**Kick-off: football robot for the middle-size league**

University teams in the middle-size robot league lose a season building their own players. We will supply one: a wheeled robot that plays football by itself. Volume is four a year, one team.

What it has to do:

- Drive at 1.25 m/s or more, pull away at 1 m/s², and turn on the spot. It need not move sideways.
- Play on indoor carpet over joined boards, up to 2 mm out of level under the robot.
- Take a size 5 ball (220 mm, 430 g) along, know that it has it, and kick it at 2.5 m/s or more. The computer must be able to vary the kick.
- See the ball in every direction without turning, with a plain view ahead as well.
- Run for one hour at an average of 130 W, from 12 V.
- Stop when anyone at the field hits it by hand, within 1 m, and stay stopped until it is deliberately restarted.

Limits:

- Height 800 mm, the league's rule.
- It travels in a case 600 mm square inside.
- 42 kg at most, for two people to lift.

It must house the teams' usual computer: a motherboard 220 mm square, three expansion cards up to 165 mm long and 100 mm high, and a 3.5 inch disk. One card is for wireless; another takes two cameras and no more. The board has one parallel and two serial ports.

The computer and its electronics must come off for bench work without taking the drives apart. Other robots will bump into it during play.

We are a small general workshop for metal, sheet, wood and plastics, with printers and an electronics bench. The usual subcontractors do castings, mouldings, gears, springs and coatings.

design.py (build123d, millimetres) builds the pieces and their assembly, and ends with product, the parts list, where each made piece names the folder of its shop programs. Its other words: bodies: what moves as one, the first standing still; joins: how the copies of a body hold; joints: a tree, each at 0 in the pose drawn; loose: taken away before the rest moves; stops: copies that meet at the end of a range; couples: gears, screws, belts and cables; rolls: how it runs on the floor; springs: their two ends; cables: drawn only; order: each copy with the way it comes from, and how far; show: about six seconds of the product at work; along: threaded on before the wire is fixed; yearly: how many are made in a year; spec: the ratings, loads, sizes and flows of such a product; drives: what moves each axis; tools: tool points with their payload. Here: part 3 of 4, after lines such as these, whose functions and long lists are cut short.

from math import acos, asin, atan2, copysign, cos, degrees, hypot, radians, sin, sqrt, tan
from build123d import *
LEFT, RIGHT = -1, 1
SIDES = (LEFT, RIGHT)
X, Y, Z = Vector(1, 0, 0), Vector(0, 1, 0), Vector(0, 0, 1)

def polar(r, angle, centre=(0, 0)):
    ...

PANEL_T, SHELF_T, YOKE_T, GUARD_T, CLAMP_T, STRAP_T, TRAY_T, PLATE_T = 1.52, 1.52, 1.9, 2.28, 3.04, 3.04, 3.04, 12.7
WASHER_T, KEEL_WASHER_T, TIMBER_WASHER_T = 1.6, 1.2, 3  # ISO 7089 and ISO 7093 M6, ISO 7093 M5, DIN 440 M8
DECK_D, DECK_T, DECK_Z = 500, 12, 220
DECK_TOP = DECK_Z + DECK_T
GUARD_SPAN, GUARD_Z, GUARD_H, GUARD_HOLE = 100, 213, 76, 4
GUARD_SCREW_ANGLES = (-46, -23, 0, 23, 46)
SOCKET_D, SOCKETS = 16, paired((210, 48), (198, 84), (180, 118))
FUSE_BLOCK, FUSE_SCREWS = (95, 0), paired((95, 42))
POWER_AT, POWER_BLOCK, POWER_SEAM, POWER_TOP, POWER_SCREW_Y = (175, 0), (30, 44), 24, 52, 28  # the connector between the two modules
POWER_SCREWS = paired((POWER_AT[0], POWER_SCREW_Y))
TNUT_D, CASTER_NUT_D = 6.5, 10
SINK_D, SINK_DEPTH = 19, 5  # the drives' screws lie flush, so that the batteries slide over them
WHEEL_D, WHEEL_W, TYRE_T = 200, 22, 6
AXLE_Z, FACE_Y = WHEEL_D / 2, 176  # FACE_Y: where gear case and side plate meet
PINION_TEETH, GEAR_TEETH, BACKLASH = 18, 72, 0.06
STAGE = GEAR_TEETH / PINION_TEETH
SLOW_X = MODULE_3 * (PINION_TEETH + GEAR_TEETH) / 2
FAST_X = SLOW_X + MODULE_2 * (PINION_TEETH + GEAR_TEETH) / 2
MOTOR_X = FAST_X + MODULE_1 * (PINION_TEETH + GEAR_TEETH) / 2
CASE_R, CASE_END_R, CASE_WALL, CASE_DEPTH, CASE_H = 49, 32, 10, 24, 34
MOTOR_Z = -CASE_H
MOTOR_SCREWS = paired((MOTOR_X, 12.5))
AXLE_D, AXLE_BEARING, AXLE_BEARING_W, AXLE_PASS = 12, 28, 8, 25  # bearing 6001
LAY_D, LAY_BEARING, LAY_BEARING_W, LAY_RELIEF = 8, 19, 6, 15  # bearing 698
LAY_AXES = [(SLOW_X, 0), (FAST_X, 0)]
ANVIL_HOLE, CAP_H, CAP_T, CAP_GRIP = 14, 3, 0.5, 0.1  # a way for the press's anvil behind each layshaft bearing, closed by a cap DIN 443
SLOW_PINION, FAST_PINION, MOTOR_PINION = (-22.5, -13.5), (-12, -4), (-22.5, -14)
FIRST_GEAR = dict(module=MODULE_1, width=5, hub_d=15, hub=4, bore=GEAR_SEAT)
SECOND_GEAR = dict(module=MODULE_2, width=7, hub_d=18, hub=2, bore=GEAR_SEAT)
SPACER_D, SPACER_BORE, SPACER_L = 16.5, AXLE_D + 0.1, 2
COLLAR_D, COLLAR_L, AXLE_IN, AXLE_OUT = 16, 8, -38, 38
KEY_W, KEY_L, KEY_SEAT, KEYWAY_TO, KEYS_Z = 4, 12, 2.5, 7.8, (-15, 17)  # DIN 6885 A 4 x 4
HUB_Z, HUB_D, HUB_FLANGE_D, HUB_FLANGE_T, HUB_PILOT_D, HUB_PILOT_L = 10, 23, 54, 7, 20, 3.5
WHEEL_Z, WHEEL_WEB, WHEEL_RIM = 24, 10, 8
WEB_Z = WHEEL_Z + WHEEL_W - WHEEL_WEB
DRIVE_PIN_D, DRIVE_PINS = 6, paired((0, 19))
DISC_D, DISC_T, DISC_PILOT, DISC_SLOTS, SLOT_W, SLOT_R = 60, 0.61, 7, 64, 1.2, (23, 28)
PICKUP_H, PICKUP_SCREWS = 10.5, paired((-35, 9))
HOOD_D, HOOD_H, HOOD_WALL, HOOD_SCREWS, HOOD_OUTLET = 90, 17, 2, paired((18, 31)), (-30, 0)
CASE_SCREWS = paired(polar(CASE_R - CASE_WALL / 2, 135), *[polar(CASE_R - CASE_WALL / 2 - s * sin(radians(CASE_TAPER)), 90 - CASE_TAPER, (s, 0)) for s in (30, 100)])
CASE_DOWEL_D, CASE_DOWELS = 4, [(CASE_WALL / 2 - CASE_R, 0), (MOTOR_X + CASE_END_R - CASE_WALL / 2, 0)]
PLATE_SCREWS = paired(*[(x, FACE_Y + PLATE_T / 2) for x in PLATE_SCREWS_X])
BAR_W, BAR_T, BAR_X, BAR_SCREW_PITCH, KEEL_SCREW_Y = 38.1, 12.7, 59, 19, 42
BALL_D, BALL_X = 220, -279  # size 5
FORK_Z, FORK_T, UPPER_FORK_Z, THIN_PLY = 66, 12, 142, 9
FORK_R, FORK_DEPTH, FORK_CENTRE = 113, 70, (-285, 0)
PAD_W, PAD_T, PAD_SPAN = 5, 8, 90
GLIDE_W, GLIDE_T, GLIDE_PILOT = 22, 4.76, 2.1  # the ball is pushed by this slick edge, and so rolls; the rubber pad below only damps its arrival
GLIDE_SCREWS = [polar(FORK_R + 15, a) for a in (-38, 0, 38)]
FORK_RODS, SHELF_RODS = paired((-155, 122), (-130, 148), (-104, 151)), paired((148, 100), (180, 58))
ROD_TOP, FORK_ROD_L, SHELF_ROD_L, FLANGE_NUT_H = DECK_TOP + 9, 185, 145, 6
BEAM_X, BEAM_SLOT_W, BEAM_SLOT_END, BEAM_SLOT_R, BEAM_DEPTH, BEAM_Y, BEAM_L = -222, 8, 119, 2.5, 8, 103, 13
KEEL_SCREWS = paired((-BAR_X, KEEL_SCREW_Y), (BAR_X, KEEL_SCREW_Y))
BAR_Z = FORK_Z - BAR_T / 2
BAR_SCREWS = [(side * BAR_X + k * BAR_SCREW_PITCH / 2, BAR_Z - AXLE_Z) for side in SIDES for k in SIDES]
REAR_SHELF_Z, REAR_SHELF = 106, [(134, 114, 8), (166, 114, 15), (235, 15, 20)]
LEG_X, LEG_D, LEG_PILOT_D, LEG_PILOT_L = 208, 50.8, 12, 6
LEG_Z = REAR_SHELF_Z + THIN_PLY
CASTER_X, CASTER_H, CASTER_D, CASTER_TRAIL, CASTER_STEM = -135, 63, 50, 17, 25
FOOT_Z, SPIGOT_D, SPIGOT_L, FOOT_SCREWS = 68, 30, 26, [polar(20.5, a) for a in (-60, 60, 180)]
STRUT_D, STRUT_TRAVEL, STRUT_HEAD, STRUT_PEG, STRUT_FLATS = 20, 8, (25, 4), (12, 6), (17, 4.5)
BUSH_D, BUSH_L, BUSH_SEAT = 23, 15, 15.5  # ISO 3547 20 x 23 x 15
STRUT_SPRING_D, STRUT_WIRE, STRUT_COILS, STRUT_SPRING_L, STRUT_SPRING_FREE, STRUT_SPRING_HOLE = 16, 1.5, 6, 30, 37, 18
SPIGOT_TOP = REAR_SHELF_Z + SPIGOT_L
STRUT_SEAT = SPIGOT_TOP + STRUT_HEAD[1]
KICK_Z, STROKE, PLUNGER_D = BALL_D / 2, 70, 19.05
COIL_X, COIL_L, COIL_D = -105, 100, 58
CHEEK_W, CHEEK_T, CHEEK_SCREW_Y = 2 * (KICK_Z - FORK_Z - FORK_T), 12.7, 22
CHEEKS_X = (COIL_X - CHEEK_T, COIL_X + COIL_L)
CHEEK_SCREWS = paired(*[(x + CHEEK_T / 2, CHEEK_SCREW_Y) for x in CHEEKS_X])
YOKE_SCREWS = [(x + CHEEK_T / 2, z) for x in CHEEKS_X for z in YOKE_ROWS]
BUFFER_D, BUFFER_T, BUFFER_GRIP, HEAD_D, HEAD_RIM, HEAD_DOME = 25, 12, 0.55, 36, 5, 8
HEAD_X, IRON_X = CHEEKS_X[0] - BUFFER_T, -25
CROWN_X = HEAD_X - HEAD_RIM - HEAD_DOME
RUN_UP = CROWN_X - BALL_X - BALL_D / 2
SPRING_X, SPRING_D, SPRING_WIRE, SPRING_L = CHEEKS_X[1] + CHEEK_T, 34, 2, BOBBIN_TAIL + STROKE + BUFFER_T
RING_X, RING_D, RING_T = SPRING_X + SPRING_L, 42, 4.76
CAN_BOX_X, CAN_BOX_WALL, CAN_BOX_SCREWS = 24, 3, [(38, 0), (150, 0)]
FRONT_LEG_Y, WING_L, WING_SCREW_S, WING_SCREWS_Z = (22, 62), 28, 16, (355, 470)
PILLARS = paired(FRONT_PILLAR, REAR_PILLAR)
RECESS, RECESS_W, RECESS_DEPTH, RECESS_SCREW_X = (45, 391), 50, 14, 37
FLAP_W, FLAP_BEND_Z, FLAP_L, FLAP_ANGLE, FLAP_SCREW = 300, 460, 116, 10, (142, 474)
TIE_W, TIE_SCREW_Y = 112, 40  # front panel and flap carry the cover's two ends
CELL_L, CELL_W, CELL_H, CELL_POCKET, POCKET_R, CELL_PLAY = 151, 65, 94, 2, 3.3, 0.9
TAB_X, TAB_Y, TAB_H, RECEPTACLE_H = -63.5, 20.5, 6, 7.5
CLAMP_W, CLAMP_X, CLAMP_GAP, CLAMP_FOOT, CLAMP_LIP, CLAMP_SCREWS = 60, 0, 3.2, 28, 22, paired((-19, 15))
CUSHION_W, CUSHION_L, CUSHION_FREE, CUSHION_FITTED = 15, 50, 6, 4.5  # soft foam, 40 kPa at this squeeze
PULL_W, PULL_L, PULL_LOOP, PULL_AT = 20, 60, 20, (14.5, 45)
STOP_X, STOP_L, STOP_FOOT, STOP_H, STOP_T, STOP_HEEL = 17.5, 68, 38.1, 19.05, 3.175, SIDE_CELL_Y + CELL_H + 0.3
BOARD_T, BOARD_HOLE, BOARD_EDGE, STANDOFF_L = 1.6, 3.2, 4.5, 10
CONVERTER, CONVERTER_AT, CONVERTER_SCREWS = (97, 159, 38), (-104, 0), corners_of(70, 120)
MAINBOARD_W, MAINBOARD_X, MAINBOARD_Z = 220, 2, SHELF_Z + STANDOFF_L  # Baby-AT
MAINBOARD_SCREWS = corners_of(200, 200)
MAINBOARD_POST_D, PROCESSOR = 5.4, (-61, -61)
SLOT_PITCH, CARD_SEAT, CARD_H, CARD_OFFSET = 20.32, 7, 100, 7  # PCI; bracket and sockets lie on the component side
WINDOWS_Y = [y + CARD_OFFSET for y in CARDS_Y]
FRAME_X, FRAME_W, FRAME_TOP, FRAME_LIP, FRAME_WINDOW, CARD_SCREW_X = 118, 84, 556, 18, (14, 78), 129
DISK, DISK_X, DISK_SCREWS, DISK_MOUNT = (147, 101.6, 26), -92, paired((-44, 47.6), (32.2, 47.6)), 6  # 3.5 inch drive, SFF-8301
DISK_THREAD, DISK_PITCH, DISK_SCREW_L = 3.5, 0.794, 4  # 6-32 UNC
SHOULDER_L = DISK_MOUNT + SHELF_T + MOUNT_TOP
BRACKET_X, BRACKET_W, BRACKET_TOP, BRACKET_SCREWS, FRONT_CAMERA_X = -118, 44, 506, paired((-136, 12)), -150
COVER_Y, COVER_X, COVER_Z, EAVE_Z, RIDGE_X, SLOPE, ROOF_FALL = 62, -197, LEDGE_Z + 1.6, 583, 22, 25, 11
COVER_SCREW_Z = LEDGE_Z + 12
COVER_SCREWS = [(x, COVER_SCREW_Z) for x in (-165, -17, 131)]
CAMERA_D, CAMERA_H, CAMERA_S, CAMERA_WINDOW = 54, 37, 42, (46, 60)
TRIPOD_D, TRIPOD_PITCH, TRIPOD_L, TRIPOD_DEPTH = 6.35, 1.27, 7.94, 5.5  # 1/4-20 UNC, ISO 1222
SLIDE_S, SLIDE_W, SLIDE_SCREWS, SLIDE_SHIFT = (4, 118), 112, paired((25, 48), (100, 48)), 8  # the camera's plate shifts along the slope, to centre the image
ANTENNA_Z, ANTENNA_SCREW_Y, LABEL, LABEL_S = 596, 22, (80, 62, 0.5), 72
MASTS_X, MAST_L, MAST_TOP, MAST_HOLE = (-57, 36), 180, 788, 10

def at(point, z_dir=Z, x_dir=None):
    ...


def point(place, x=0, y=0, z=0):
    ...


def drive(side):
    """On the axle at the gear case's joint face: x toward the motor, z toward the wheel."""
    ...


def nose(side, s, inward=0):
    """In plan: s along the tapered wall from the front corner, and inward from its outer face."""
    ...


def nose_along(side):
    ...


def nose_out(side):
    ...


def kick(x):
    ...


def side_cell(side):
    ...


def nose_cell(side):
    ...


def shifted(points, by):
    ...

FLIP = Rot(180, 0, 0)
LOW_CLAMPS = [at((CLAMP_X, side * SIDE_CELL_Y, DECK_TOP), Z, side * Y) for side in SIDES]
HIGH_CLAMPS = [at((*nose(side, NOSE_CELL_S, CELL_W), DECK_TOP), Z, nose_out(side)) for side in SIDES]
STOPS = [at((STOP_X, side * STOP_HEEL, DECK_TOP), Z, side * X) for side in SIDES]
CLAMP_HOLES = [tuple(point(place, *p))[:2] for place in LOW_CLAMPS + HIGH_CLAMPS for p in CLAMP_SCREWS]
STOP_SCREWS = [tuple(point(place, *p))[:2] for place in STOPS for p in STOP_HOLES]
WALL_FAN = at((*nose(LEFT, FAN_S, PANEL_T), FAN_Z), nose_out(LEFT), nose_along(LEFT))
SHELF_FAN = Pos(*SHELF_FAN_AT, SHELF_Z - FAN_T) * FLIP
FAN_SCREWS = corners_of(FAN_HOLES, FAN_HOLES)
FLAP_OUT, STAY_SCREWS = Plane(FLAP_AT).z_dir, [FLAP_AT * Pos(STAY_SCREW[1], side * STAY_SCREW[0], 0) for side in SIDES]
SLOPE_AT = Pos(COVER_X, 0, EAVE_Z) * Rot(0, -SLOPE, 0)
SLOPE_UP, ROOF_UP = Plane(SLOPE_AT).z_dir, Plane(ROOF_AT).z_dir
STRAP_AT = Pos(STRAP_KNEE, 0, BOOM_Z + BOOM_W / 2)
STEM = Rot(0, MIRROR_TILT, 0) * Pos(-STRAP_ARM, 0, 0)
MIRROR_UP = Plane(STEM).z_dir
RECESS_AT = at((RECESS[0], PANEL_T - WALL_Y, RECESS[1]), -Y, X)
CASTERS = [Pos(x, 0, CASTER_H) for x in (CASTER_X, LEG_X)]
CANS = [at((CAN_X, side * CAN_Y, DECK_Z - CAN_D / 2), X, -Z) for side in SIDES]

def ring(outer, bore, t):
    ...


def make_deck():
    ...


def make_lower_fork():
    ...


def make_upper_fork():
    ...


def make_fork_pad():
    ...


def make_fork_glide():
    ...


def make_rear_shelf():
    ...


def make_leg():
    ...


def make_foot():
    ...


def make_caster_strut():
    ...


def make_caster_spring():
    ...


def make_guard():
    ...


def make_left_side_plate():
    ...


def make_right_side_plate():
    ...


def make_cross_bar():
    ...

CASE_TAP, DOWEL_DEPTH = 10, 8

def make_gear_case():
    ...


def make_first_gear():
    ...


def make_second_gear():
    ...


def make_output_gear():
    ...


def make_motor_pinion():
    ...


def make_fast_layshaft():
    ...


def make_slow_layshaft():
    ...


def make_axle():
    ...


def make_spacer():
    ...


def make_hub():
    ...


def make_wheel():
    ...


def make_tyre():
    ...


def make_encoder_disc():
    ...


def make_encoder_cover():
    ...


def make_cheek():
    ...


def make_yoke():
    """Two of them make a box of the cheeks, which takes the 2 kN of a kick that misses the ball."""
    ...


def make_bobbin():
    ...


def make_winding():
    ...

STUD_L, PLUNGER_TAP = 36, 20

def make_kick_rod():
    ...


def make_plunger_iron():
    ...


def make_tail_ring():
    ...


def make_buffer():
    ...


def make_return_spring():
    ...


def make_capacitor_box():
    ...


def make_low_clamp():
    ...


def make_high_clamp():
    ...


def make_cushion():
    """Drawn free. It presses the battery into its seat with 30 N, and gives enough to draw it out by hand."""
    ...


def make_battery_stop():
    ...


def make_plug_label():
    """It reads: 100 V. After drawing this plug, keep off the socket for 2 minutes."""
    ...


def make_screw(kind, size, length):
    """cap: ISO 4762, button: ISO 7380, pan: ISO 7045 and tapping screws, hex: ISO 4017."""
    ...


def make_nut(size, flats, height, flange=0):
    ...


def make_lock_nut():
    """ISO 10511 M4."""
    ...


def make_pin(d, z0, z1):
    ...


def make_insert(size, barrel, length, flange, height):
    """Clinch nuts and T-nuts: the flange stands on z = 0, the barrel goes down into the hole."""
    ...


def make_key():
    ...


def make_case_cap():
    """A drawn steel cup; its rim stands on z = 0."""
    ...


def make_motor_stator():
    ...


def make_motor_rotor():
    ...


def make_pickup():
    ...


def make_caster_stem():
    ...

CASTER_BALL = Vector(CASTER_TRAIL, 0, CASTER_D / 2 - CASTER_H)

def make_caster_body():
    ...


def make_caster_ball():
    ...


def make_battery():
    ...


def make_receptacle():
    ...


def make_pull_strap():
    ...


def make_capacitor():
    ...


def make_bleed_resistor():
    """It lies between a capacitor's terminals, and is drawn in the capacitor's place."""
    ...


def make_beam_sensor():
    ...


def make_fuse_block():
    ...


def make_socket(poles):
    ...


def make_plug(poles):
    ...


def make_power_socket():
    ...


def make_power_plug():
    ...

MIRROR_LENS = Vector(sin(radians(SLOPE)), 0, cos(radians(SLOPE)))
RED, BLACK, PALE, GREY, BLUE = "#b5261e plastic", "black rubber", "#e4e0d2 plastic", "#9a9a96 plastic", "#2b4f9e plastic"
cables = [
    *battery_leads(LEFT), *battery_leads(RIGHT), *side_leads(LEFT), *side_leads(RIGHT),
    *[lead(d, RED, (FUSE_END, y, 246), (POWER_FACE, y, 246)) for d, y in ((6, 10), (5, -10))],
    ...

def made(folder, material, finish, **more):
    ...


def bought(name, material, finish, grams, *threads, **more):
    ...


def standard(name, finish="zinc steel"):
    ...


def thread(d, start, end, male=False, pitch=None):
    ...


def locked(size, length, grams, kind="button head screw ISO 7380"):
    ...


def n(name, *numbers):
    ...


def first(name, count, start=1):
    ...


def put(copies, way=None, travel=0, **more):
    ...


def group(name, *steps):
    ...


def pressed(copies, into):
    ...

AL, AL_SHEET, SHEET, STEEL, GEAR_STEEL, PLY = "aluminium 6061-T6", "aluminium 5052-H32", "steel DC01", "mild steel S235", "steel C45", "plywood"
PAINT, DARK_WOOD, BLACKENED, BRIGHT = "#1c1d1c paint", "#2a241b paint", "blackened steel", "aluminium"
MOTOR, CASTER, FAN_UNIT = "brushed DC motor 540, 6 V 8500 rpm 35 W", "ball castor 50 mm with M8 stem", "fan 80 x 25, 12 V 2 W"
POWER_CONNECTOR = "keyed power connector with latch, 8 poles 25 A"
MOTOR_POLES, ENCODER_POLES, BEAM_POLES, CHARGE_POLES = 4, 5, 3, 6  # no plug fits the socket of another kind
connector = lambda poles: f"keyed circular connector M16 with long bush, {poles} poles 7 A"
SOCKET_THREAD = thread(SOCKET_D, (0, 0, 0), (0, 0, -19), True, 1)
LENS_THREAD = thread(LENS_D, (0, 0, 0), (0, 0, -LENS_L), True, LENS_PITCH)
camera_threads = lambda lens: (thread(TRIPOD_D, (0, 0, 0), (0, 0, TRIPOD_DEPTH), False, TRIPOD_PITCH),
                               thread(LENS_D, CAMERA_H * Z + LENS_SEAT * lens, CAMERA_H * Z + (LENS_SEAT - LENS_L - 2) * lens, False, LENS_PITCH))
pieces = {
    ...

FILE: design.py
    "Cover band": made("cover_band", AL_SHEET, PAINT), "Cover side": made("cover_side", AL_SHEET, PAINT), "Mast bridge": made("mast_bridge", AL_SHEET, PAINT),
    "Camera cradle": made("cradle", AL_SHEET, PAINT), "Roof label": made("label", "ABS", "white plastic"), "Plug label": made("plug_label", "ABS", "#d9a520 plastic"),
    "Boom": made("boom", AL, PAINT), "Mirror strap": made("mirror_strap", STEEL, PAINT), "Mirror hub": made("mirror_hub", AL, PAINT),
    "Mirror back": made("mirror_back", AL_SHEET, "dark grey paint"), "Mirror": made("mirror", AL, "polished aluminium"),
    "Fork glide": made("fork_glide", "acetal (POM)", "black plastic"), "Caster strut": made("caster_strut", "stainless steel 303", "stainless steel"),
    "Caster spring": made("caster_spring", "spring steel", "steel"), "Camera plate": made("camera_plate", AL_SHEET, PAINT), "Roof vent": made("roof_vent", AL_SHEET, PAINT),

    "Motor stator": bought(MOTOR, "steel", "zinc steel", 115, *[thread(3, (0, y, 0), (0, y, -5.5)) for x, y in MOTOR_SCREWS]), "Motor rotor": bought(MOTOR, "steel", "copper", 60),
    "Axle bearing outer ring": standard("BEARING 6001", "steel"), "Axle bearing inner ring": standard("BEARING 6001", "steel"),
    "Layshaft bearing outer ring": standard("BEARING 698", "steel"), "Layshaft bearing inner ring": standard("BEARING 698", "steel"),
    "Case cap": bought(f"push-in cap DIN 443 for a {ANVIL_HOLE} mm bore", "steel", BLACKENED, 1),
    "Key": bought("parallel key DIN 6885 A 4 x 4 x 12", "steel", "steel", 1.4), "Encoder pickup": bought("optical encoder pickup, two channels, 5 V", "plastic", "black plastic", 6),
    "Kicker winding": bought("solenoid coil of enamelled copper wire 0.9 mm, 1600 turns, 6 ohms", "copper", "copper", 1200),
    "Capacitor": bought("electrolytic capacitor 4700 uF 160 V, 63.5 x 105, screw terminals", "aluminium", BLUE, 400),
    "Bleed resistor": bought("metal oxide resistor 10 kohm 3 W with ring tags", "plastic", GREY, 2),
    "Caster stem": bought(CASTER, "steel", "zinc steel", 20, thread(8, (0, 0, 0), (0, 0, CASTER_STEM), True)), "Caster body": bought(CASTER, "zinc", "chrome", 90), "Caster ball": bought(CASTER, "zinc", "chrome", 130),
    "Strut bush": bought("wrapped plain bush ISO 3547 20 x 23 x 15, PTFE lined", "bronze", "bronze", 11),
    "Beam emitter": bought("infrared emitter 5 V 20 mA", "plastic", "black plastic", 2), "Beam receiver": bought("infrared receiver 5 V", "plastic", "black plastic", 2),
    "Battery": bought("sealed lead-acid battery 12 V 7 Ah, 151 x 65 x 94", "ABS", "#2a2d2e plastic", 3000),
    "Battery receptacle": bought("insulated push-on flag terminal 4.8 mm", "brass", PALE, 1),
    "Pull strap": bought("self-adhesive pull strap, 20 mm webbing", "PA6", "black plastic", 2),
    "Fuse block": bought("fuse block with negative bus, blade fuses 2 x 10 A and 2 x 7.5 A", "plastic", "black plastic", 110),
    "Socket": bought(connector(MOTOR_POLES), "brass", "nickel", 12, SOCKET_THREAD), "Plug": bought(connector(MOTOR_POLES), "brass", "nickel", 16),
    "Encoder socket": bought(connector(ENCODER_POLES), "brass", "nickel", 12, SOCKET_THREAD), "Encoder plug": bought(connector(ENCODER_POLES), "brass", "nickel", 16),
    "Beam socket": bought(connector(BEAM_POLES), "brass", "nickel", 12, SOCKET_THREAD), "Beam plug": bought(connector(BEAM_POLES), "brass", "nickel", 16),
    "Charging socket": bought(f"keyed panel socket M16, {CHARGE_POLES} poles 5 A", "brass", "nickel", 12, SOCKET_THREAD),
    "Power socket": bought(POWER_CONNECTOR, "PA6", "black plastic", 35), "Power plug": bought(POWER_CONNECTOR, "PA6", "black plastic", 40),
    "Panel nut": bought("panel nut M16 x 1", "brass", "nickel", 3, thread(SOCKET_D, (0, 0, 0), (0, 0, 3), False, 1)),
    "Stop button": bought("latching stop button 16 mm, 24 V 3 A", "plastic", RED, 25, thread(SOCKET_D, (0, 0, 0), (0, 0, -12), True, 1)),
    "Main switch": standard("SWITCH rocker", "black plastic"),
    "Start button": bought("push button 16 mm, normally open, 24 V 3 A", "plastic", "black plastic", 10, thread(SOCKET_D, (0, 0, 0), (0, 0, -12), True, 1)),
    "Relay": bought("relay 12 V, two poles 30 A, with coil diode", "plastic", "black plastic", 75),
    "Converter": bought("DC/DC converter for AT boards, 12 V in with low-voltage cut-off, 5 V 12 A, 12 V 2 A, -5 V and -12 V 0.3 A out, power good, 90 W", "aluminium", BRIGHT, 560,
                        *[thread(3, (x, y, 0), (x, y, 7)) for x, y in CONVERTER_SCREWS]),
    "Motherboard": bought("Baby-AT motherboard, 233 MHz, 32 MB, with fan-cooled processor, 5 V 22 W", "FR4", "green plastic", 650),
    "Graphics card": bought("PCI graphics card 5 V 3 W", "FR4", "green plastic", 110), "Network card": bought("PCI wireless network card 2.4 GHz, 5 V 2 W", "FR4", "green plastic", 100),
    "Capture card": bought("PCI video capture card, S-video and composite, 5 V 2 W", "FR4", "green plastic", 110),
    "Disk": bought("hard disk 3.5 inch 4 GB, 5 V and 12 V, 7 W", "aluminium", BRIGHT, 560, *[thread(DISK_THREAD, (x, y, 0), (x, y, -5), False, DISK_PITCH) for x, y in DISK_SCREWS]),
    "Disk mount": bought("vibration grommet for a 7 mm hole, 1.5 mm wall", "rubber", BLACK, 0.8),
    "Mirror camera": bought("colour ball camera 5 V 2.5 W", "ABS", PALE, 110, *camera_threads(MIRROR_LENS)),
    "Front camera": bought("colour ball camera with S-video 5 V 2.5 W", "ABS", PALE, 110, *camera_threads(-X)),
    "Wide lens": bought("board lens M12 x 0.5, 2.1 mm", "ABS", "black plastic", 8, LENS_THREAD), "Lens": bought("board lens M12 x 0.5, 4 mm", "ABS", "black plastic", 8, LENS_THREAD),
    "Camera screw": bought("button head screw ASME B18.3 1/4-20 x 5/16", "steel", "zinc steel", 3, thread(TRIPOD_D, (0, 0, 0), (0, 0, -TRIPOD_L), True, TRIPOD_PITCH)),
    "Antenna": bought("flat antenna 2.4 GHz", "ABS", GREY, 15, *[thread(3, (side * ANTENNA_SCREW_Y, 0, 0), (side * ANTENNA_SCREW_Y, 0, 6)) for side in SIDES]),
    "Fan frame": bought(FAN_UNIT, "PBT-GF30", "black plastic", 55), "Fan impeller": bought(FAN_UNIT, "PBT-GF30", "black plastic", 30), "Fan guard": bought("wire fan guard 80 mm", "steel", "chrome", 16),
    "Deck grommet": bought("rubber grommet for a 32 mm hole, 12 mm wall", "rubber", BLACK, 5), "Tray grommet": bought("rubber grommet for a 32 mm hole, 3 mm wall", "rubber", BLACK, 3),
    "Cable grip": bought("snap-in strain relief bush for a 5 mm cable, 11.1 mm hole, 3.2 mm wall", "PA6", "black plastic", 0.7),
    "Camera grommet": bought("rubber grommet for a 10 mm hole, 3 mm wall", "rubber", BLACK, 0.6), "Ball": bought("football size 5", "PVC", "#f04a12 plastic", 430, prop=True),

    "Fork rod": standard(f"ROD M6x{FORK_ROD_L}"), "Shelf rod": standard(f"ROD M6x{SHELF_ROD_L}"),
    "Mirror post": bought(f"threaded rod DIN 976 M8 x {MAST_L}, class 10.9", "steel", BLACKENED, 57, thread(8, (0, 0, 0), (0, 0, -MAST_L), True)),
    "Plunger stud": bought(f"stud DIN 976 M8 x {STUD_L} with DIN 267-27 locking coat", "steel", "zinc steel", 11, thread(8, (0, 0, 0), (0, 0, -STUD_L), True)),

    "Fork nut": bought("serrated flange nut DIN 6923 M6", "steel", "zinc steel", 3, thread(6, (0, 0, 0), (0, 0, FLANGE_NUT_H))),
    "Shelf nut": bought("serrated flange nut DIN 6923 M6", "steel", "zinc steel", 3, thread(6, (0, 0, 0), (0, 0, FLANGE_NUT_H))),
    "T-nut": bought("T-nut DIN 1624 M5", "steel", "zinc steel", 3, thread(5, (0, 0, 1.2), (0, 0, -8))),
    "Caster nut": bought("T-nut DIN 1624 M8", "steel", "zinc steel", 8, thread(8, (0, 0, 1.6), (0, 0, -11))),
    "Post nut": standard("ISO4032 M8", BLACKENED), "Fan nut": standard("ISO10511 M4"), "Cradle nut": standard("ISO10511 M4"), "Cradle screw": standard("ISO7380 M4x10", BLACKENED),
    "Clinch nut": standard("CLINCH M4"), "Card nut": standard("CLINCH M3"), "Standoff": standard(f"STANDOFF M3x{STANDOFF_L}"),
    "Motherboard standoff": bought(f"self-clinching standoff M3 x {STANDOFF_L}, barrel {MAINBOARD_POST_D} mm", "steel", "zinc steel", 1.3, thread(3, (0, 0, STANDOFF_L), (0, 0, 0))),
    "Bridge nut": bought("self-clinching nut M8 for a 10.5 mm hole", "steel", "zinc steel", 4, thread(8, (0, 0, 5.5), (0, 0, -1.4))),
    # screws that bear on plywood have large washers and a locking coat, and take 2.5 N m (M6) or 1.5 N m (M5): 10 MPa on the wood
    "Deck washer": bought("washer ISO 7093 M6", "steel", "zinc steel", 2.8), "Keel washer": bought("washer ISO 7093 M5", "steel", "zinc steel", 1.5),
    "Wheel washer": standard("ISO7089 M5"), "Camera washer": standard("ISO7089 M6"),
    "Wide washer": bought("timber washer DIN 440 M8", "steel", "zinc steel", 13), "Disc washer": bought("washer ISO 7093 M4", "steel", "zinc steel", 0.8),
    "Case dowel": standard("ISO2338 4x16", "steel"), "Drive pin": standard("ISO2338 6x12", "steel"),
    "Motor screw": standard("ISO4762 M3x14"), "Case screw": standard("ISO4762 M4x20", BLACKENED), "Pickup screw": standard("ISO7045 M3x16"), "Encoder cover screw": standard("ISO7045 M3x25"),
    "Disc screw": locked(4, 10, 1.3), "Wheel screw": locked(5, 20, 3.7), "Plate screw": locked(6, 25, 6), "Bar screw": standard("ISO4762 M6x25", BLACKENED),
    "Keel screw": locked(5, 25, 5, "cap screw ISO 4762"), "Yoke screw": standard("ISO7380 M5x12"), "Tail screw": locked(8, 20, 10), "Leg screw": locked(8, 35, 19, "cap screw ISO 4762"),
    "Foot screw": standard("ISO4762 M4x60", BLACKENED), "Glide screw": standard("TAPPING 2.9x13"), "Flap screw": standard("ISO7380 M4x8"), "Slide screw": standard("ISO7380 M4x8"),
    "Box screw": standard("TAPPING 4.2x25"), "Wood screw": standard("TAPPING 3.5x13"), "Guard screw": standard("TAPPING 3.5x16", BLACKENED),
    "Clamp screw": standard("ISO7380 M5x16"), "Pillar screw": locked(6, 25, 6), "Tray screw": standard("ISO7380 M6x16"), "Post screw": standard("ISO7380 M5x12"),
    "Panel bolt": standard("ISO4017 M5x12"), "Panel screw": standard("ISO7380 M4x8", BLACKENED), "Inner screw": standard("ISO7380 M4x8"), "Fan screw": standard("ISO7045 M4x35"),
    "Board screw": standard("ISO7380 M3x6"), "Unit screw": standard("ISO7045 M3x8"),
    "Disk screw": bought("shoulder screw 6-32, shoulder 4.8 x 10", "steel", "zinc steel", 2.8, thread(DISK_THREAD, (0, 0, -SHOULDER_L), (0, 0, -SHOULDER_L - DISK_SCREW_L), True, DISK_PITCH)),
    "Strap screw": standard("ISO7045 M3x10", BLACKENED), "Mirror screw": standard("ISO4762 M5x25", BLACKENED),
}


def drive_parts(k, name):
    """Bodies, joins, joints, couples and steps of one drive: k = 1 is the left."""
    side = SIDES[k - 1]
    out, place, plate, case = side * Y, drive(side), f"{name.title()} side plate-1", f"Gear case-{k}"
    two = lambda piece: first(piece, 2, 2 * k - 1)
    lay = lambda ring: first(f"Layshaft bearing {ring} ring", 4, 4 * k - 3)
    axle_bearing = list(zip(two("Axle bearing inner ring"), two("Axle bearing outer ring")))
    lay_bearing = list(zip(lay("inner"), lay("outer")))
    slow, fast = f"Slow layshaft-{k}", f"Fast layshaft-{k}"
    bodies = {f"{name} wheel": [*[f"{p}-{k}" for p in ("Axle", "Output gear", "Hub", "Wheel", "Tyre", "Wheel washer", "Wheel screw", "Encoder disc", "Disc washer", "Disc screw")],
                                *two("Key"), *two("Bearing spacer"), *two("Drive pin"), *two("Axle bearing inner ring")],
              f"{name} slow shaft": [slow, f"Second gear-{k}", *lay("inner")[:2]], f"{name} fast shaft": [fast, f"First gear-{k}", *lay("inner")[2:]],
              f"{name} rotor": [f"Motor rotor-{k}", f"Motor pinion-{k}"]}
    joins = [*pressed([f"Second gear-{k}", *lay("inner")[:2]], slow), *pressed([f"First gear-{k}", *lay("inner")[2:]], fast), *pressed([f"Motor pinion-{k}"], f"Motor rotor-{k}"),
             *pressed(two("Drive pin"), f"Hub-{k}"), *pressed(two("Case dowel") + two("Case cap"), case), [f"Tyre-{k}", f"Wheel-{k}", "glue"]]
    joints = [{"name": body, "type": "hinge", "on": "frame", "moves": body, "at": list(point(place, x)), "axis": [0, -1, 0]} for body, x in zip(bodies, (0, SLOW_X, FAST_X, MOTOR_X))]
    meshes = ([slow, f"Output gear-{k}"], [fast, f"Second gear-{k}"], [f"Motor pinion-{k}", f"First gear-{k}"])
    couples = [{"follows": follower, "drive": driver, "ratio": -STAGE, "between": pair} for driver, follower, pair in zip(list(bodies), list(bodies)[1:], meshes)]
    along = Plane(place).x_dir
    steps = [
        group(f"{name} motor", put([f"Motor stator-{k}", f"Motor rotor-{k}"]), put(f"Motor pinion-{k}", out, 15)),
        group(f"{name} slow shaft", put(slow), put(f"Second gear-{k}", out, 25), put(list(lay_bearing[1]), out, 10)),
        group(f"{name} fast shaft", put(fast), put(f"First gear-{k}", -out, 25), put(list(lay_bearing[2]), -out, 10)),
        group(f"{name} axle", put(f"Axle-{k}"), put(two("Key")[0], along, 10), put(f"Output gear-{k}", -out, 35), put(two("Bearing spacer")[0], -out, 20),
              put(list(axle_bearing[0]), -out, 20), put(list(axle_bearing[1]), out, 42), put(two("Bearing spacer")[1], out, 35), put(two("Key")[1], along, 10)),
        group(f"{name} hub", put(f"Hub-{k}"), put(two("Drive pin"), out, 15)),
        group(f"{name} wheel", put(f"Wheel-{k}"), put(f"Tyre-{k}", out, 25)),
        group(f"{name} drive", put(case), put(two("Case dowel"), out, 15), put(f"@{name} motor", -out, 30), put(two("Motor screw"), out, 40),
              # two bearings can't pass the gears, and are pressed in the case: an anvil of 11 mm backs the inner ring below, through the hole in the floor
              put(list(lay_bearing[0]), out, 35), put(f"@{name} axle", out, 45), put(f"@{name} fast shaft", out, 40), put(f"@{name} slow shaft", out, 40), put(list(lay_bearing[3]), out, 10),
              put(plate, out, 45), put(first("Case screw", 6, 6 * k - 5), out, 25), put(two("Case cap"), -out, 10),
              put(f"Encoder disc-{k}", -out, 10), put(f"Disc washer-{k}", -out, 10), put(f"Disc screw-{k}", -out, 15), put(f"Encoder pickup-{k}", -along, 35), put(two("Pickup screw"), -out, 20),
              put(f"Encoder cover-{k}", -out, 20), put(two("Encoder cover screw"), -out, 30), put(f"@{name} hub", out, 35)),
        put(f"@{name} drive", -Z, 200)]
    last = [put(first("Bar screw", 4, 4 * k - 3), out, 30), put(f"@{name} wheel", out, 30), put(f"Wheel washer-{k}", out, 10), put(f"Wheel screw-{k}", out, 25)]
    return bodies, joins, joints, couples, steps, last


left, right = drive_parts(1, "left"), drive_parts(2, "right")
FORK_NUTS = [(DECK_TOP, 1), (DECK_Z, -1), (UPPER_FORK_Z + THIN_PLY, 1), (UPPER_FORK_Z, -1), (FORK_Z + FORK_T, 1), (FORK_Z, -1)]  # the face that each row bears on, and the way it stands
SHELF_NUTS = [(DECK_TOP, 1), (DECK_Z, -1), (LEG_Z, 1), (REAR_SHELF_Z, -1)]
fork_nuts = lambda row: first("Fork nut", 6, 6 * row + 1)
shelf_nuts = lambda row: first("Shelf nut", 4, 4 * row + 1)
caster = lambda k: n("Caster stem", k) + n("Caster body", k) + n("Caster ball", k)
cushions = list(zip(first("Low battery clamp", 2) + first("High battery clamp", 2), first("Battery cushion", 4)))
fan = lambda k: n("Fan frame", k) + n("Fan impeller", k)
wall_nuts = lambda k: first("Clinch nut", 3, 3 * k - 2)

order = [
    # lower module
    put("Deck-1"), put(first("T-nut", 12), -Z, 12), put("Deck grommet-1", Z, 20),
    group("capacitors", put("Capacitor box-1"),
          *[step for k in (1, 2) for step in (group(f"capacitor {k}", put(f"Capacitor-{k}"), put(f"Bleed resistor-{k}", -X, 15)), put(f"@capacitor {k}", Z, 70))]), put("@capacitors", -Z, 80), put(first("Box screw", 2), Z, 30),
    *left[4], *right[4], put(first("Deck washer", 8), Z, 20), put(first("Plate screw", 8), Z, 35),
    put(first("Fork rod", 6), Z, 190), put(fork_nuts(0), Z, 12), put(fork_nuts(1), -Z, 170), put(fork_nuts(2), -Z, 105),
    group("upper fork", put("Upper fork-1"), put("Fork glide-1", -Z, 10), put(first("Glide screw", 3), -Z, 15)), put("@upper fork", -Z, 110), put(fork_nuts(3), -Z, 90), put(fork_nuts(4), -Z, 32),
    group("plunger", put("Plunger iron-1"), put("Plunger stud-1", -X, 25), put("Kick rod-1", -X, 25), put("Buffer-1", X, 250)),
    group("coil", put("Bobbin tube-1"), put("Coil cheek-1", -X, 20), put("Coil cheek-2", X, 55), put("Kicker winding-1", in_place="wound"),
          put("Coil yoke-1", -Y, 10), put(first("Yoke screw", 4), -Y, 15), put("Coil yoke-2", Y, 10), put(first("Yoke screw", 4, 5), Y, 15), put("@plunger", -X, 250),
          put("Return spring-1", X, 115), put("Buffer-2", X, 20), put("Tail ring-1", X, 10), put("Tail screw-1", X, 25)),
    group("lower fork", put("Lower fork-1"), put("Fork pad-1", -X, 50), put(["Beam emitter-1", "Beam receiver-1"], Z, 12), put("Caster nut-1", Z, 15),
          put("@coil", Z, 40), put(first("Keel washer", 4), -Z, 10), put(first("Keel screw", 4), -Z, 30),
          put(first("Cross bar", 2), -Z, 20), put(first("Keel washer", 4, 5), Z, 10), put(first("Keel screw", 4, 5), Z, 30), put("Wide washer-2", -Z, 10), put(caster(1), -Z, 30)),
    put("@lower fork", -Z, 110), put(fork_nuts(5), -Z, 15), *left[5], *right[5],
    put(first("Shelf rod", 4), Z, 150), put(shelf_nuts(0), Z, 12), put(shelf_nuts(1), -Z, 130),
    put([f"{name}-{k}" for name in ("Socket", "Plug", "Encoder socket", "Encoder plug", "Beam socket", "Beam plug") for k in (1, 2)], Z, 30), put(first("Panel nut", 6), -Z, 15),
    put(shelf_nuts(2), -Z, 30), put("Leg-1", -Z, 20), put("Wide washer-1", Z, 10), put("Leg screw-1", Z, 40), put("Rear shelf-1", -Z, 30), put(shelf_nuts(3), -Z, 15),
    group("foot", put("Foot-1"), put("Strut bush-1", -Z, 20), put("Strut bush-2", Z, 20), put("Caster strut-1", Z, 75), put("Caster spring-1", Z, 10)),
    put("@foot", -Z, 65), put(first("Foot screw", 3), -Z, 65), put(caster(2), -Z, 30),
    put(["Fuse block-1", "Power socket-1"], Z, 20), put(first("Wood screw", 4), Z, 20),
    put(n("Battery", 3, 4), Z, 110), put("Pull strap-1", nose_along(LEFT), 10), put("Pull strap-2", nose_along(RIGHT), 10), put(n("Battery", 1, 2), Z, 110),
    put(first("Battery receptacle", 2), -Y, 10), put(first("Battery receptacle", 2, 3), Y, 10), put(first("Battery receptacle", 4, 5), Z, 10),
    *[step for k, (clamp, cushion) in enumerate(cushions, 1) for step in (group(f"clamp {k}", put(clamp), put(cushion, -Z, 12)), put(f"@clamp {k}", Z, 110))],
    put(first("Battery stop", 2), Z, 25), put(first("Clamp screw", 12), Z, 20),
    # upper module
    group("computer", put("Computer shelf-1"), put(first("Motherboard standoff", 4), -Z, 15), put(first("Card nut", 3), -Z, 6), put(n("Clinch nut", 16, 17), -Z, 6),
          put(first("Disk mount", 4), -Z, 10), put("Disk-1", -Z, 30), put(first("Disk screw", 4), Z, 20),
          put(fan(2), -Z, 30), put("Fan guard-2", -Z, 10), put(first("Fan screw", 4, 5), Z, 40), put(first("Fan nut", 4, 5), -Z, 12),
          group("front camera", put("Camera bracket-1"), put("Front camera-1", Z, 20), put("Lens-1", -X, 10), put("Camera washer-1", -Z, 10), put("Camera screw-2", -Z, 15)),
          put("@front camera", Z, 20), put(n("Inner screw", 2, 3), Z, 12), put("Motherboard-1", Z, 150), put(first("Board screw", 4, 17), Z, 10),
          put(["Graphics card-1", "Network card-1", "Capture card-1"], Z, 120), put(first("Board screw", 3, 21), Z, 10)),
    group("front wall", put("Front panel-1"), put(n("Clinch nut", 9, 10), -nose_out(LEFT), 6), put(n("Clinch nut", 11, 12), -nose_out(RIGHT), 6), put(n("Clinch nut", 18, 19), X, 6)),
    group("switch", put("Switch panel-1"), put(n("Clinch nut", 13, 14), Y, 6), put("Main switch-1", -Y, 30), put("Start button-1", -Y, 25), put("Panel nut-9", Y, 22)),
    group("left wall", put("Left panel-1"), put(wall_nuts(1), Y, 6), put("Clinch nut-7", -X, 6), put("@switch", Y, 20), put(n("Panel screw", 13, 14), -Y, 12),
          put(fan(1), -nose_out(LEFT), 30), put("Fan guard-1", nose_out(LEFT), 10), put(first("Fan screw", 4), nose_out(LEFT), 40), put(first("Fan nut", 4), -nose_out(LEFT), 12)),
    group("right wall", put("Right panel-1"), put(wall_nuts(2), -Y, 6), put("Clinch nut-8", -X, 6),
          put("Stop button-1", Z, 40), put("Panel nut-7", -Z, 35), put("Charging socket-1", nose_out(RIGHT), 30), put("Panel nut-8", -nose_out(RIGHT), 25)),
    group("upper module", put("Tray-1"), put(first("Standoff", 16), -Z, 15), put("Clinch nut-15", -Z, 6), put("Tray grommet-1", Z, 10), put(first("Cable grip", 6), Z, 10),
          put(n("Clinch nut", 22, 23), -FLAP_OUT, 6),
          put(first("Pillar", 4), -Z, 20), put(first("Tray screw", 4), Z, 20), put("Converter-1", Z, 20), put(first("Unit screw", 4), -Z, 12), put("Relay-1", Z, 20), put("Inner screw-1", Z, 12),
          put(["Driver board-1", "Driver board-2", "Kicker board-1", "Interface board-1"], Z, 40), put(first("Board screw", 16), Z, 10),
          put(first("Shelf post", 4), Z, 20), put(first("Post screw", 4), -Z, 15), put("@computer", Z, 60), put(first("Post screw", 4, 5), Z, 15),
          put("@front wall", -X, 60), put(first("Panel bolt", 4), -X, 15), put("@left wall", -Y, 130), put("@right wall", Y, 130), put(n("Panel bolt", 5, 6), -Y, 15), put(n("Panel bolt", 7, 8), Y, 15),
          put(n("Panel screw", 9, 10), nose_out(LEFT), 12), put(n("Panel screw", 11, 12), nose_out(RIGHT), 12)),
    put("@upper module", Z, 120), put(first("Deck washer", 4, 9), -Z, 10), put(first("Pillar screw", 4), -Z, 30),     group("power plug", put("Power plug-1"), put("Plug label-1", Z, 10)), put("@power plug", Z, 15),
    # cover and mirror
    group("mirror", put("Mirror-1"), put("Mirror back-1", MIRROR_UP, 10), put("Mirror hub-1", MIRROR_UP, 10), put("Mirror strap-1", MIRROR_UP, 20), put("Mirror screw-1", MIRROR_UP, 40),
          put("Boom-1", X, 60), put(first("Strap screw", 2), Z, 12)),
    group("bridge", put("Mast bridge-1"), put(first("Bridge nut", 2), Z, 6)),
    group("band", put("Cover band-1"), put(n("Clinch nut", 20, 21), -X, 6), put(first("Clinch nut", 4, 24), -SLOPE_UP, 6), put("Roof vent-1", SLOPE_UP, 15)),
    group("mirror camera", put("Camera plate-1"), put("Camera cradle-1", SLOPE_UP, 20), put("Cradle screw-1", SLOPE_UP, 12), put("Cradle nut-1", -SLOPE_UP, 10),
          put("Camera grommet-1", SLOPE_UP, 10), put("Mirror camera-1", SLOPE_UP, 40), put("Wide lens-1", Z, 10), put("Camera screw-1", -SLOPE_UP, 15)),
    group("cover", put("Cover side-1"), put("@bridge", Y, 20), put("@band", Y, 130), put("Cover side-2", Y, 20),
          put("Roof label-1", ROOF_UP, 10), put("Antenna-1", X, 10), put(n("Board screw", 24, 25), -X, 10),
          put("@mirror camera", SLOPE_UP, 20), put(first("Slide screw", 4), SLOPE_UP, 12),
          put(first("Mirror post", 2), Z, 100), put(n("Post nut", 1, 2), -Z, 15), put(n("Post nut", 3, 4), Z, 35), put("@mirror", Z, 30), put(n("Post nut", 5, 6), Z, 18)),
    put("@cover", Z, 140), put(first("Panel screw", 3), -Y, 12), put(first("Panel screw", 3, 4), Y, 12), put(n("Panel screw", 15, 16), -X, 12),
    put("Rear flap-1", X, 60), put(n("Panel screw", 7, 8, 17, 18), X, 12), put(first("Flap screw", 2), FLAP_OUT, 12), put("Rear guard-1", X, 100),
    *[put(f"Guard screw-{k}", (*polar(1, a), 0), 20) for k, a in enumerate(GUARD_SCREW_ANGLES, 1)],
    put("Ball-1", -X, 150),
]

product = {
    "name": "Middle-size league soccer robot", "yearly": 4, "pieces": pieces,
    "bodies": {"frame": ["Deck-1"], **left[0], **right[0],
               "plunger": ["Kick rod-1", "Plunger iron-1", "Plunger stud-1", "Tail ring-1", "Tail screw-1", "Buffer-1", "Buffer-2"],
               "front swivel": ["Caster body-1"], "front caster": ["Caster ball-1"], "rear strut": ["Caster strut-1", "Caster stem-2"], "rear swivel": ["Caster body-2"], "rear caster": ["Caster ball-2"],
               "wall fan": ["Fan impeller-1"], "shelf fan": ["Fan impeller-2"], "ball": ["Ball-1"]},
    "joins": [*left[1], *right[1], *pressed(first("T-nut", 12), "Deck-1"), *pressed(["Caster nut-1"], "Lower fork-1"), ["Fork pad-1", "Lower fork-1", "glue"], *pressed(first("Strut bush", 2), "Foot-1"),
              ["Beam emitter-1", "Lower fork-1", "glue"], ["Beam receiver-1", "Lower fork-1", "glue"], ["Kicker winding-1", "Bobbin tube-1", "linked"],
              *pressed(["Buffer-1"], "Kick rod-1"), *pressed(["Buffer-2"], "Plunger iron-1"),
              # standoffs and nuts are clinched: the press makes the sheet flow into their groove
              *pressed(first("Standoff", 16) + n("Clinch nut", 15, 22, 23), "Tray-1"), *pressed(first("Motherboard standoff", 4) + first("Card nut", 3) + n("Clinch nut", 16, 17), "Computer shelf-1"),
              *pressed(wall_nuts(1) + ["Clinch nut-7"], "Left panel-1"), *pressed(wall_nuts(2) + ["Clinch nut-8"], "Right panel-1"),
              *pressed(first("Clinch nut", 4, 9) + n("Clinch nut", 18, 19), "Front panel-1"), *pressed(n("Clinch nut", 13, 14), "Switch panel-1"), ["Main switch-1", "Switch panel-1", "snap"],
              *pressed(first("Bridge nut", 2), "Mast bridge-1"), *pressed(n("Clinch nut", 20, 21) + first("Clinch nut", 4, 24), "Cover band-1"), ["Roof vent-1", "Cover band-1", "weld"],
              *[[side, other, "weld"] for side in first("Cover side", 2) for other in ("Cover band-1", "Mast bridge-1")],  # TIG stitch welds, ground flush
              # cushions and straps are self-adhesive
              ["Pull strap-1", "Battery-3", "glue"], ["Pull strap-2", "Battery-4", "glue"],
              *[[cushion, clamp, "glue"] for clamp, cushion in cushions], *pressed(first("Battery receptacle", 2), "Battery-1"), *pressed(first("Battery receptacle", 2, 3), "Battery-2"),
              *pressed(first("Battery receptacle", 2, 5), "Battery-3"), *pressed(first("Battery receptacle", 2, 7), "Battery-4"),
              *[[grip, "Tray-1", "snap"] for grip in first("Cable grip", 6)], ["Roof label-1", "Cover band-1", "glue"], ["Plug label-1", "Power plug-1", "glue"],
              *[[f"Bleed resistor-{k}", f"Capacitor-{k}", "press"] for k in (1, 2)],  # the terminals' screws clamp the resistors' tags
              *[[f"Capacitor-{k}", "Capacitor box-1", "glue"] for k in (1, 2)]],  # silicone in the cans' beds
    "joints": [*left[2], *right[2],
               {"name": "kicker", "type": "slide", "on": "frame", "moves": "plunger", "at": [COIL_X, 0, KICK_Z], "axis": [-1, 0, 0], "range": [0, STROKE]},
               {"name": "rear strut", "type": "slide", "on": "frame", "moves": "rear strut", "at": [LEG_X, 0, REAR_SHELF_Z], "axis": [0, 0, 1], "range": [0, STRUT_TRAVEL]},
               *[joint for end, on, place in zip(("front", "rear"), ("frame", "rear strut"), CASTERS) for joint in (
                   {"name": f"{end} swivel", "type": "hinge", "on": on, "moves": f"{end} swivel", "at": list(place.position), "axis": [0, 0, 1]},
                   {"name": f"{end} caster", "type": "hinge", "on": f"{end} swivel", "moves": f"{end} caster", "at": list(point(place, *CASTER_BALL)), "axis": [0, -1, 0]})],
               *[{"name": name, "type": "hinge", "on": "frame", "moves": name, "at": list(place.position), "axis": list(Plane(place).z_dir)} for name, place in (("wall fan", WALL_FAN), ("shelf fan", SHELF_FAN))],
               # the ball lies free and rolls
               {"name": "ball", "type": "slide", "on": "frame", "moves": "ball", "at": [BALL_X, 0, BALL_D / 2], "axis": [-1, 0, 0], "range": [0, 400], "loose": True}],
    "couples": [*left[3], *right[3]],
    "stops": [{"joint": "kicker", "at": 0, "between": ["Buffer-1", "Bobbin tube-1"]}, {"joint": "kicker", "at": STROKE, "between": ["Buffer-2", "Bobbin tube-1"]},
              {"joint": "rear strut", "at": 0, "between": ["Caster strut-1", "Foot-1"]}, {"joint": "rear strut", "at": STRUT_TRAVEL, "between": ["Caster strut-1", "Leg-1"]}],
    "springs": [{"copy": "Return spring-1", "from": ["frame", [SPRING_X, 0, KICK_Z]], "to": ["plunger", [RING_X, 0, KICK_Z]]},
                {"copy": "Caster spring-1", "from": ["frame", [LEG_X, 0, STRUT_SEAT + STRUT_SPRING_L]], "to": ["rear strut", [LEG_X, 0, STRUT_SEAT]]}],
    # the unhardened C45 flanks bear 180, 230 and 330 MPa at the rated torque; each case is packed with 30 g of lithium grease before it is closed
    # wheels: 35 mN m at 6 A and 72 mN m at 12 A, times 64, at 86% efficiency; 8500 rpm / 64 = 797 degrees a second = 1.4 m/s
    "drives": [*[{"joint": f"{name} wheel", "by": [f"Motor stator-{k}", f"Motor rotor-{k}"], "rated": 1.9, "peak": 4, "speed": 797, "brake": False} for k, name in ((1, "left"), (2, "right"))],
               # kicker: 20 000 ampere-turns on the saturated iron; the ball leaves at 3 m/s
               {"joint": "kicker", "by": ["Kicker winding-1", "Plunger iron-1"], "rated": 60, "peak": 90, "speed": 4200, "brake": False}],
    "tools": [{"on": "Kick rod-1", "at": [CROWN_X, 0, KICK_Z], "payload_kg": 0.43}],
    "rolls": {"along": [-1, 0, 0], "wheels": [["left wheel", "Tyre-1"], ["right wheel", "Tyre-2"], ["front caster", "Caster ball-1"], ["rear caster", "Caster ball-2"]]},
    "cables": cables, "order": order,
    "show": [{"move": {"roll": 500, "wall fan": 1800, "shelf fan": 1800}, "seconds": 2}, {"move": {"kicker": RUN_UP}, "seconds": 0.2, "steady": True}, {"move": {"kicker": STROKE, "ball": STROKE - RUN_UP}, "seconds": 0.2, "steady": True},
             {"move": {"ball": 400}, "seconds": 0.7, "steady": True}, {"move": {"kicker": 0}, "seconds": 0.6}, {"move": {"roll": 900, "ball": 0, "wall fan": 3600, "shelf fan": 3600}, "seconds": 2.3}],
    "spec": {"grams": 38000, "size": [None, DECK_D, MAST_TOP], "volts": 12, "watts": 130, "run_hours": 1},
}

if __name__ == "__main__":
    drives = [drive(side) for side in SIDES]
    up = lambda points, z: [Pos(x, y, z) for x, y in points]
    down = lambda points, z: [Pos(x, y, z) * FLIP for x, y in points]
    on_drives = lambda *places: [unit * place for unit in drives for place in places]
    nut_rows = lambda rows, points: [place for z, way in rows for place in (up if way > 0 else down)(points, z)]
    GAP = Rot(0, 0, 180 / PINION_TEETH)  # a pinion turns a gap toward its gear
    axle_bearings = on_drives(Pos(0, 0, -CASE_DEPTH - AXLE_BEARING_W), Pos(0, 0, 0))
    lay_bearings = on_drives(*[Pos(x, 0, z) for x in (SLOW_X, FAST_X) for z in (-CASE_DEPTH - LAY_BEARING_W, 0)])
    plates = [at((0, side * FACE_Y, AXLE_Z), -Y, X) for side in SIDES]
    pillars = [Pos(x, y, DECK_TOP) * Rot(0, 0, 90 * (x > 0)) for x, y in PILLARS]
    keel = down(CHEEK_SCREWS, FORK_Z) + up(KEEL_SCREWS, FORK_Z + FORK_T)
    upstands = lambda inward: [at((x, side * (COVER_Y - inward), z), side * Y) for side in SIDES for x, z in COVER_SCREWS]
    returns = lambda x: [at((x, side * FLAP_SCREW[0], FLAP_SCREW[1]), X) for side in SIDES]
    wings = lambda inward: [at((*nose(side, WING_SCREW_S, inward), z), nose_out(side)) for side in SIDES for z in WING_SCREWS_Z]
    recess = lambda z: [RECESS_AT * Pos(side * RECESS_SCREW_X, 0, z) for side in SIDES]
    ties = lambda x, way: [at((x, side * TIE_SCREW_Y, COVER_SCREW_Z), way) for side in SIDES]
    stays = lambda z: [place * Pos(0, 0, z) for place in STAY_SCREWS]
    slides = lambda z: [SLOPE_AT * place for place in up(SLIDE_SCREWS, z)]
    fan_holes = lambda fan, z: [fan * place for place in up(FAN_SCREWS, z)]
    flipped = lambda places: [place * FLIP for place in places]
    sockets = lambda k: up(SOCKETS[k::3], DECK_TOP)
    mainboard_screws, disk_screws, cards = shifted(MAINBOARD_SCREWS, (MAINBOARD_X, 0)), shifted(DISK_SCREWS, (DISK_X, 0)), [(CARD_SCREW_X, y) for y in WINDOWS_Y]
    masts, card_z, stem = [(x, 0) for x in MASTS_X], MAINBOARD_Z + BOARD_T + CARD_SEAT, STRAP_AT * STEM
    mirror_camera, front_camera = SLOPE_AT * Pos(CAMERA_S, 0, 2 * PANEL_T), Pos(FRONT_CAMERA_X, 0, BRACKET_TOP)
    copies = lambda piece, places: [place * piece for place in places]
    button_3x6, button_4x8, flange_nut, nut_4 = make_screw("button", 3, 6), make_screw("button", 4, 8), make_nut(6, 10, FLANGE_NUT_H, 14), make_lock_nut()
    assembly = Compound(children=[
        Pos(0, 0, DECK_Z) * make_deck(),  # Deck-1
        Pos(0, 0, FORK_Z) * make_lower_fork(),  # Lower fork-1
        Pos(0, 0, UPPER_FORK_Z) * make_upper_fork(),  # Upper fork-1
        Pos(*FORK_CENTRE, FORK_Z + (FORK_T - PAD_T) / 2) * make_fork_pad(),  # Fork pad-1
        Pos(*FORK_CENTRE, UPPER_FORK_Z - GLIDE_T) * make_fork_glide(),  # Fork glide-1
        *copies(make_screw("pan", 2.9, 13), down(shifted(GLIDE_SCREWS, FORK_CENTRE), UPPER_FORK_Z - GLIDE_T)),  # Glide screw
        Pos(BEAM_X, -BEAM_Y, FORK_Z + FORK_T - BEAM_DEPTH) * Rot(0, 0, 180) * make_beam_sensor(),  # Beam emitter-1
        Pos(BEAM_X, BEAM_Y, FORK_Z + FORK_T - BEAM_DEPTH) * make_beam_sensor(),  # Beam receiver-1
        *copies(make_pin(6, -FORK_ROD_L, 0), up(FORK_RODS, ROD_TOP)),  # Fork rod
        *copies(flange_nut, nut_rows(FORK_NUTS, FORK_RODS)),  # Fork nut
        Pos(0, 0, REAR_SHELF_Z) * make_rear_shelf(),  # Rear shelf-1
        *copies(make_pin(6, -SHELF_ROD_L, 0), up(SHELF_RODS, ROD_TOP)),  # Shelf rod
        *copies(flange_nut, nut_rows(SHELF_NUTS, SHELF_RODS)),  # Shelf nut
        Pos(LEG_X, 0, LEG_Z) * make_leg(),  # Leg-1
        Pos(LEG_X, 0, FOOT_Z) * make_foot(),  # Foot-1
        *copies(make_screw("cap", 4, 60), down(shifted(FOOT_SCREWS, (LEG_X, 0)), FOOT_Z)),  # Foot screw
        *copies(ring(BUSH_D, STRUT_D, BUSH_L), [Pos(LEG_X, 0, z) for z in (FOOT_Z + BUSH_SEAT - BUSH_L, SPIGOT_TOP - BUSH_SEAT)]),  # Strut bush
        CASTERS[1] * make_caster_strut(),  # Caster strut-1
        Pos(LEG_X, 0, STRUT_SEAT) * make_caster_spring(),  # Caster spring-1
        Pos(LEG_X, 0, DECK_TOP + TIMBER_WASHER_T) * make_screw("cap", 8, 35),  # Leg screw-1
        *copies(ring(28, 9, TIMBER_WASHER_T), [Pos(LEG_X, 0, DECK_TOP), CASTERS[0]]),  # Wide washer
        *copies(make_caster_stem(), CASTERS),  # Caster stem
        *copies(make_caster_body(), CASTERS),  # Caster body
        *copies(make_caster_ball(), [place * Pos(CASTER_BALL) for place in CASTERS]),  # Caster ball
        Pos(CASTER_X, 0, FORK_Z + FORK_T) * make_insert(8, CASTER_NUT_D, 11, 22, 1.6),  # Caster nut-1
        Pos(0, 0, GUARD_Z) * make_guard(),  # Rear guard-1
        *copies(make_screw("pan", 3.5, 16), [at((*polar(DECK_D / 2 + GUARD_T, a), DECK_Z + DECK_T / 2), (*polar(1, a), 0)) for a in GUARD_SCREW_ANGLES]),  # Guard screw

        plates[0] * make_left_side_plate(),  # Left side plate-1
        plates[1] * make_right_side_plate(),  # Right side plate-1
        *copies(make_screw("button", 6, 25), up(PLATE_SCREWS, DECK_TOP - SINK_DEPTH + WASHER_T)),  # Plate screw
        *copies(ring(18, 6.4, WASHER_T), up(PLATE_SCREWS, DECK_TOP - SINK_DEPTH) + down(PILLARS, DECK_Z)),  # Deck washer
        *copies(make_cross_bar(), [Pos(side * BAR_X, 0, BAR_Z) for side in SIDES]),  # Cross bar
        *copies(make_screw("cap", 6, 25), [at((x, side * (FACE_Y + PLATE_T), AXLE_Z + z), side * Y) for side in SIDES for x, z in BAR_SCREWS]),  # Bar screw
        *copies(ring(15, 5.3, KEEL_WASHER_T), keel),  # Keel washer
        *copies(make_screw("cap", 5, 25), [place * Pos(0, 0, KEEL_WASHER_T) for place in keel]),  # Keel screw

        *copies(make_gear_case(), drives),  # Gear case
        *copies(make_pin(CASE_DOWEL_D, 0, 16), on_drives(*up(CASE_DOWELS, -DOWEL_DEPTH))),  # Case dowel
        *copies(make_screw("cap", 4, 20), on_drives(*up(CASE_SCREWS, PLATE_T))),  # Case screw
        *copies(make_case_cap(), on_drives(*up(LAY_AXES, -CASE_H))),  # Case cap
        *copies(make_motor_stator(), on_drives(Pos(MOTOR_X, 0, MOTOR_Z))),  # Motor stator
        *copies(make_motor_rotor(), on_drives(Pos(MOTOR_X, 0, MOTOR_Z))),  # Motor rotor
        *copies(make_screw("cap", 3, 14), on_drives(*up(MOTOR_SCREWS, -CASE_DEPTH))),  # Motor screw
        *copies(make_motor_pinion(), on_drives(Pos(MOTOR_X, 0, MOTOR_PINION[0]) * GAP)),  # Motor pinion
        *copies(make_fast_layshaft(), on_drives(Pos(FAST_X, 0, 0) * GAP)),  # Fast layshaft
        *copies(make_first_gear(), on_drives(Pos(FAST_X, 0, FAST_PINION[0] - FIRST_GEAR["width"] - FIRST_GEAR["hub"]))),  # First gear
        *copies(make_slow_layshaft(), on_drives(Pos(SLOW_X, 0, 0) * GAP)),  # Slow layshaft
        *copies(make_second_gear(), on_drives(Pos(SLOW_X, 0, SLOW_PINION[1] + SECOND_GEAR["width"] + SECOND_GEAR["hub"]) * FLIP)),  # Second gear
        *copies(ring(LAY_BEARING, 11.9, LAY_BEARING_W), lay_bearings),  # Layshaft bearing outer ring
        *copies(ring(11.5, LAY_D, LAY_BEARING_W), lay_bearings),  # Layshaft bearing inner ring
        *copies(make_axle(), drives),  # Axle
        *copies(make_output_gear(), on_drives(Pos(0, 0, SPACER_L - CASE_DEPTH))),  # Output gear
        *copies(make_key(), on_drives(*[Pos(AXLE_D / 2 - KEY_SEAT, 0, z) for z in KEYS_Z])),  # Key
        *copies(make_spacer(), on_drives(Pos(0, 0, -CASE_DEPTH), Pos(0, 0, AXLE_BEARING_W))),  # Bearing spacer
        *copies(ring(AXLE_BEARING, 17.5, AXLE_BEARING_W), axle_bearings),  # Axle bearing outer ring
        *copies(ring(17.1, AXLE_D, AXLE_BEARING_W), axle_bearings),  # Axle bearing inner ring
        *copies(make_hub(), on_drives(Pos(0, 0, HUB_Z))),  # Hub
        *copies(make_pin(DRIVE_PIN_D, 0, 12), on_drives(*up(DRIVE_PINS, WEB_Z - HUB_FLANGE_T))),  # Drive pin
        *copies(make_wheel(), on_drives(Pos(0, 0, WHEEL_Z))),  # Wheel
        *copies(make_tyre(), on_drives(Pos(0, 0, WHEEL_Z))),  # Tyre
        *copies(ring(10, 5.3, 1), on_drives(Pos(0, 0, WHEEL_Z + WHEEL_W))),  # Wheel washer
        *copies(make_screw("button", 5, 20), on_drives(Pos(0, 0, WHEEL_Z + WHEEL_W + 1))),  # Wheel screw

        *copies(make_encoder_disc(), on_drives(Pos(0, 0, AXLE_IN - DISC_T))),  # Encoder disc
        *copies(ring(12, 4.3, 1), on_drives(Pos(0, 0, AXLE_IN - DISC_T) * FLIP)),  # Disc washer
        *copies(make_screw("button", 4, 10), on_drives(Pos(0, 0, AXLE_IN - DISC_T - 1) * FLIP)),  # Disc screw
        *copies(make_pickup(), on_drives(Pos(0, 0, -CASE_H) * FLIP)),  # Encoder pickup
        *copies(make_screw("pan", 3, 16), on_drives(*down(PICKUP_SCREWS, -CASE_H - PICKUP_H))),  # Pickup screw
        *copies(make_encoder_cover(), on_drives(Pos(0, 0, -CASE_H) * FLIP)),  # Encoder cover
        *copies(make_screw("pan", 3, 25), on_drives(*down(HOOD_SCREWS, -CASE_H - HOOD_H))),  # Encoder cover screw

        *copies(make_cheek(), [kick(x) for x in CHEEKS_X]),  # Coil cheek
        *copies(make_yoke(), [at((0, y, KICK_Z), -Y, X) for y in (-CHEEK_W / 2, CHEEK_W / 2 + YOKE_T)]),  # Coil yoke
        *copies(make_screw("button", 5, 12), [at((x, side * (CHEEK_W / 2 + YOKE_T), KICK_Z + z), side * Y) for side in SIDES for x, z in YOKE_SCREWS]),  # Yoke screw
        kick(COIL_X) * make_bobbin(),  # Bobbin tube-1
        kick(COIL_X + 0.5) * make_winding(),  # Kicker winding-1
        kick(HEAD_X) * make_kick_rod(),  # Kick rod-1
        kick(IRON_X) * make_plunger_iron(),  # Plunger iron-1
        kick(IRON_X + STUD_L / 2) * make_pin(8, -STUD_L, 0),  # Plunger stud-1
        *copies(make_buffer(), [kick(HEAD_X), kick(RING_X - BUFFER_T)]),  # Buffer
        kick(SPRING_X) * make_return_spring(),  # Return spring-1
        kick(RING_X) * make_tail_ring(),  # Tail ring-1
        kick(RING_X + RING_T) * make_screw("button", 8, 20),  # Tail screw-1
        Pos(0, 0, DECK_Z) * make_capacitor_box(),  # Capacitor box-1
        *copies(make_capacitor(), CANS),  # Capacitor
        *copies(make_bleed_resistor(), CANS),  # Bleed resistor
        *copies(make_screw("pan", 4.2, 25), up(CAN_BOX_SCREWS, DECK_TOP)),  # Box screw

        *copies(make_battery(), [place(side) for place in (side_cell, nose_cell) for side in SIDES]),  # Battery
        *copies(make_low_clamp(), LOW_CLAMPS),  # Low battery clamp
        *copies(make_high_clamp(), HIGH_CLAMPS),  # High battery clamp
        *copies(make_cushion(), [clamp * Pos(CLAMP_LIP - CUSHION_W / 2, 0, height - CELL_POCKET + CUSHION_FITTED - CUSHION_FREE)
                                 for clamps, height in ((LOW_CLAMPS, CELL_W), (HIGH_CLAMPS, CELL_H)) for clamp in clamps]),  # Battery cushion
        *copies(make_receptacle(), [place(side) * Pos(TAB_X, y, CELL_H + 1) for place in (side_cell, nose_cell) for side in SIDES for y in (-TAB_Y, TAB_Y)]),  # Battery receptacle
        *copies(make_pull_strap(), [nose_cell(side) * Pos(-CELL_L / 2, -side * PULL_AT[0], PULL_AT[1]) * Rot(0, -90, 0) for side in SIDES]),  # Pull strap
        *copies(make_screw("button", 5, 16), up(CLAMP_HOLES, DECK_TOP + CLAMP_T) + up(STOP_SCREWS, DECK_TOP + STOP_T)),  # Clamp screw
        *copies(make_insert(5, TNUT_D, 8, 15, 1.2), down(CLAMP_HOLES + STOP_SCREWS, DECK_Z)),  # T-nut
        *copies(make_battery_stop(), STOPS),  # Battery stop
        Pos(*FUSE_BLOCK, DECK_TOP) * make_fuse_block(),  # Fuse block-1
        Pos(*POWER_AT, DECK_TOP) * make_power_socket(),  # Power socket-1
        Pos(*POWER_AT, DECK_TOP) * make_power_plug(),  # Power plug-1
        Pos(*POWER_AT, DECK_TOP + POWER_TOP) * make_plug_label(),  # Plug label-1
        *copies(make_screw("pan", 3.5, 13), up(FUSE_SCREWS + POWER_SCREWS, DECK_TOP + 3)),  # Wood screw
        *copies(make_socket(MOTOR_POLES), sockets(0)),  # Socket
        *copies(make_plug(MOTOR_POLES), sockets(0)),  # Plug
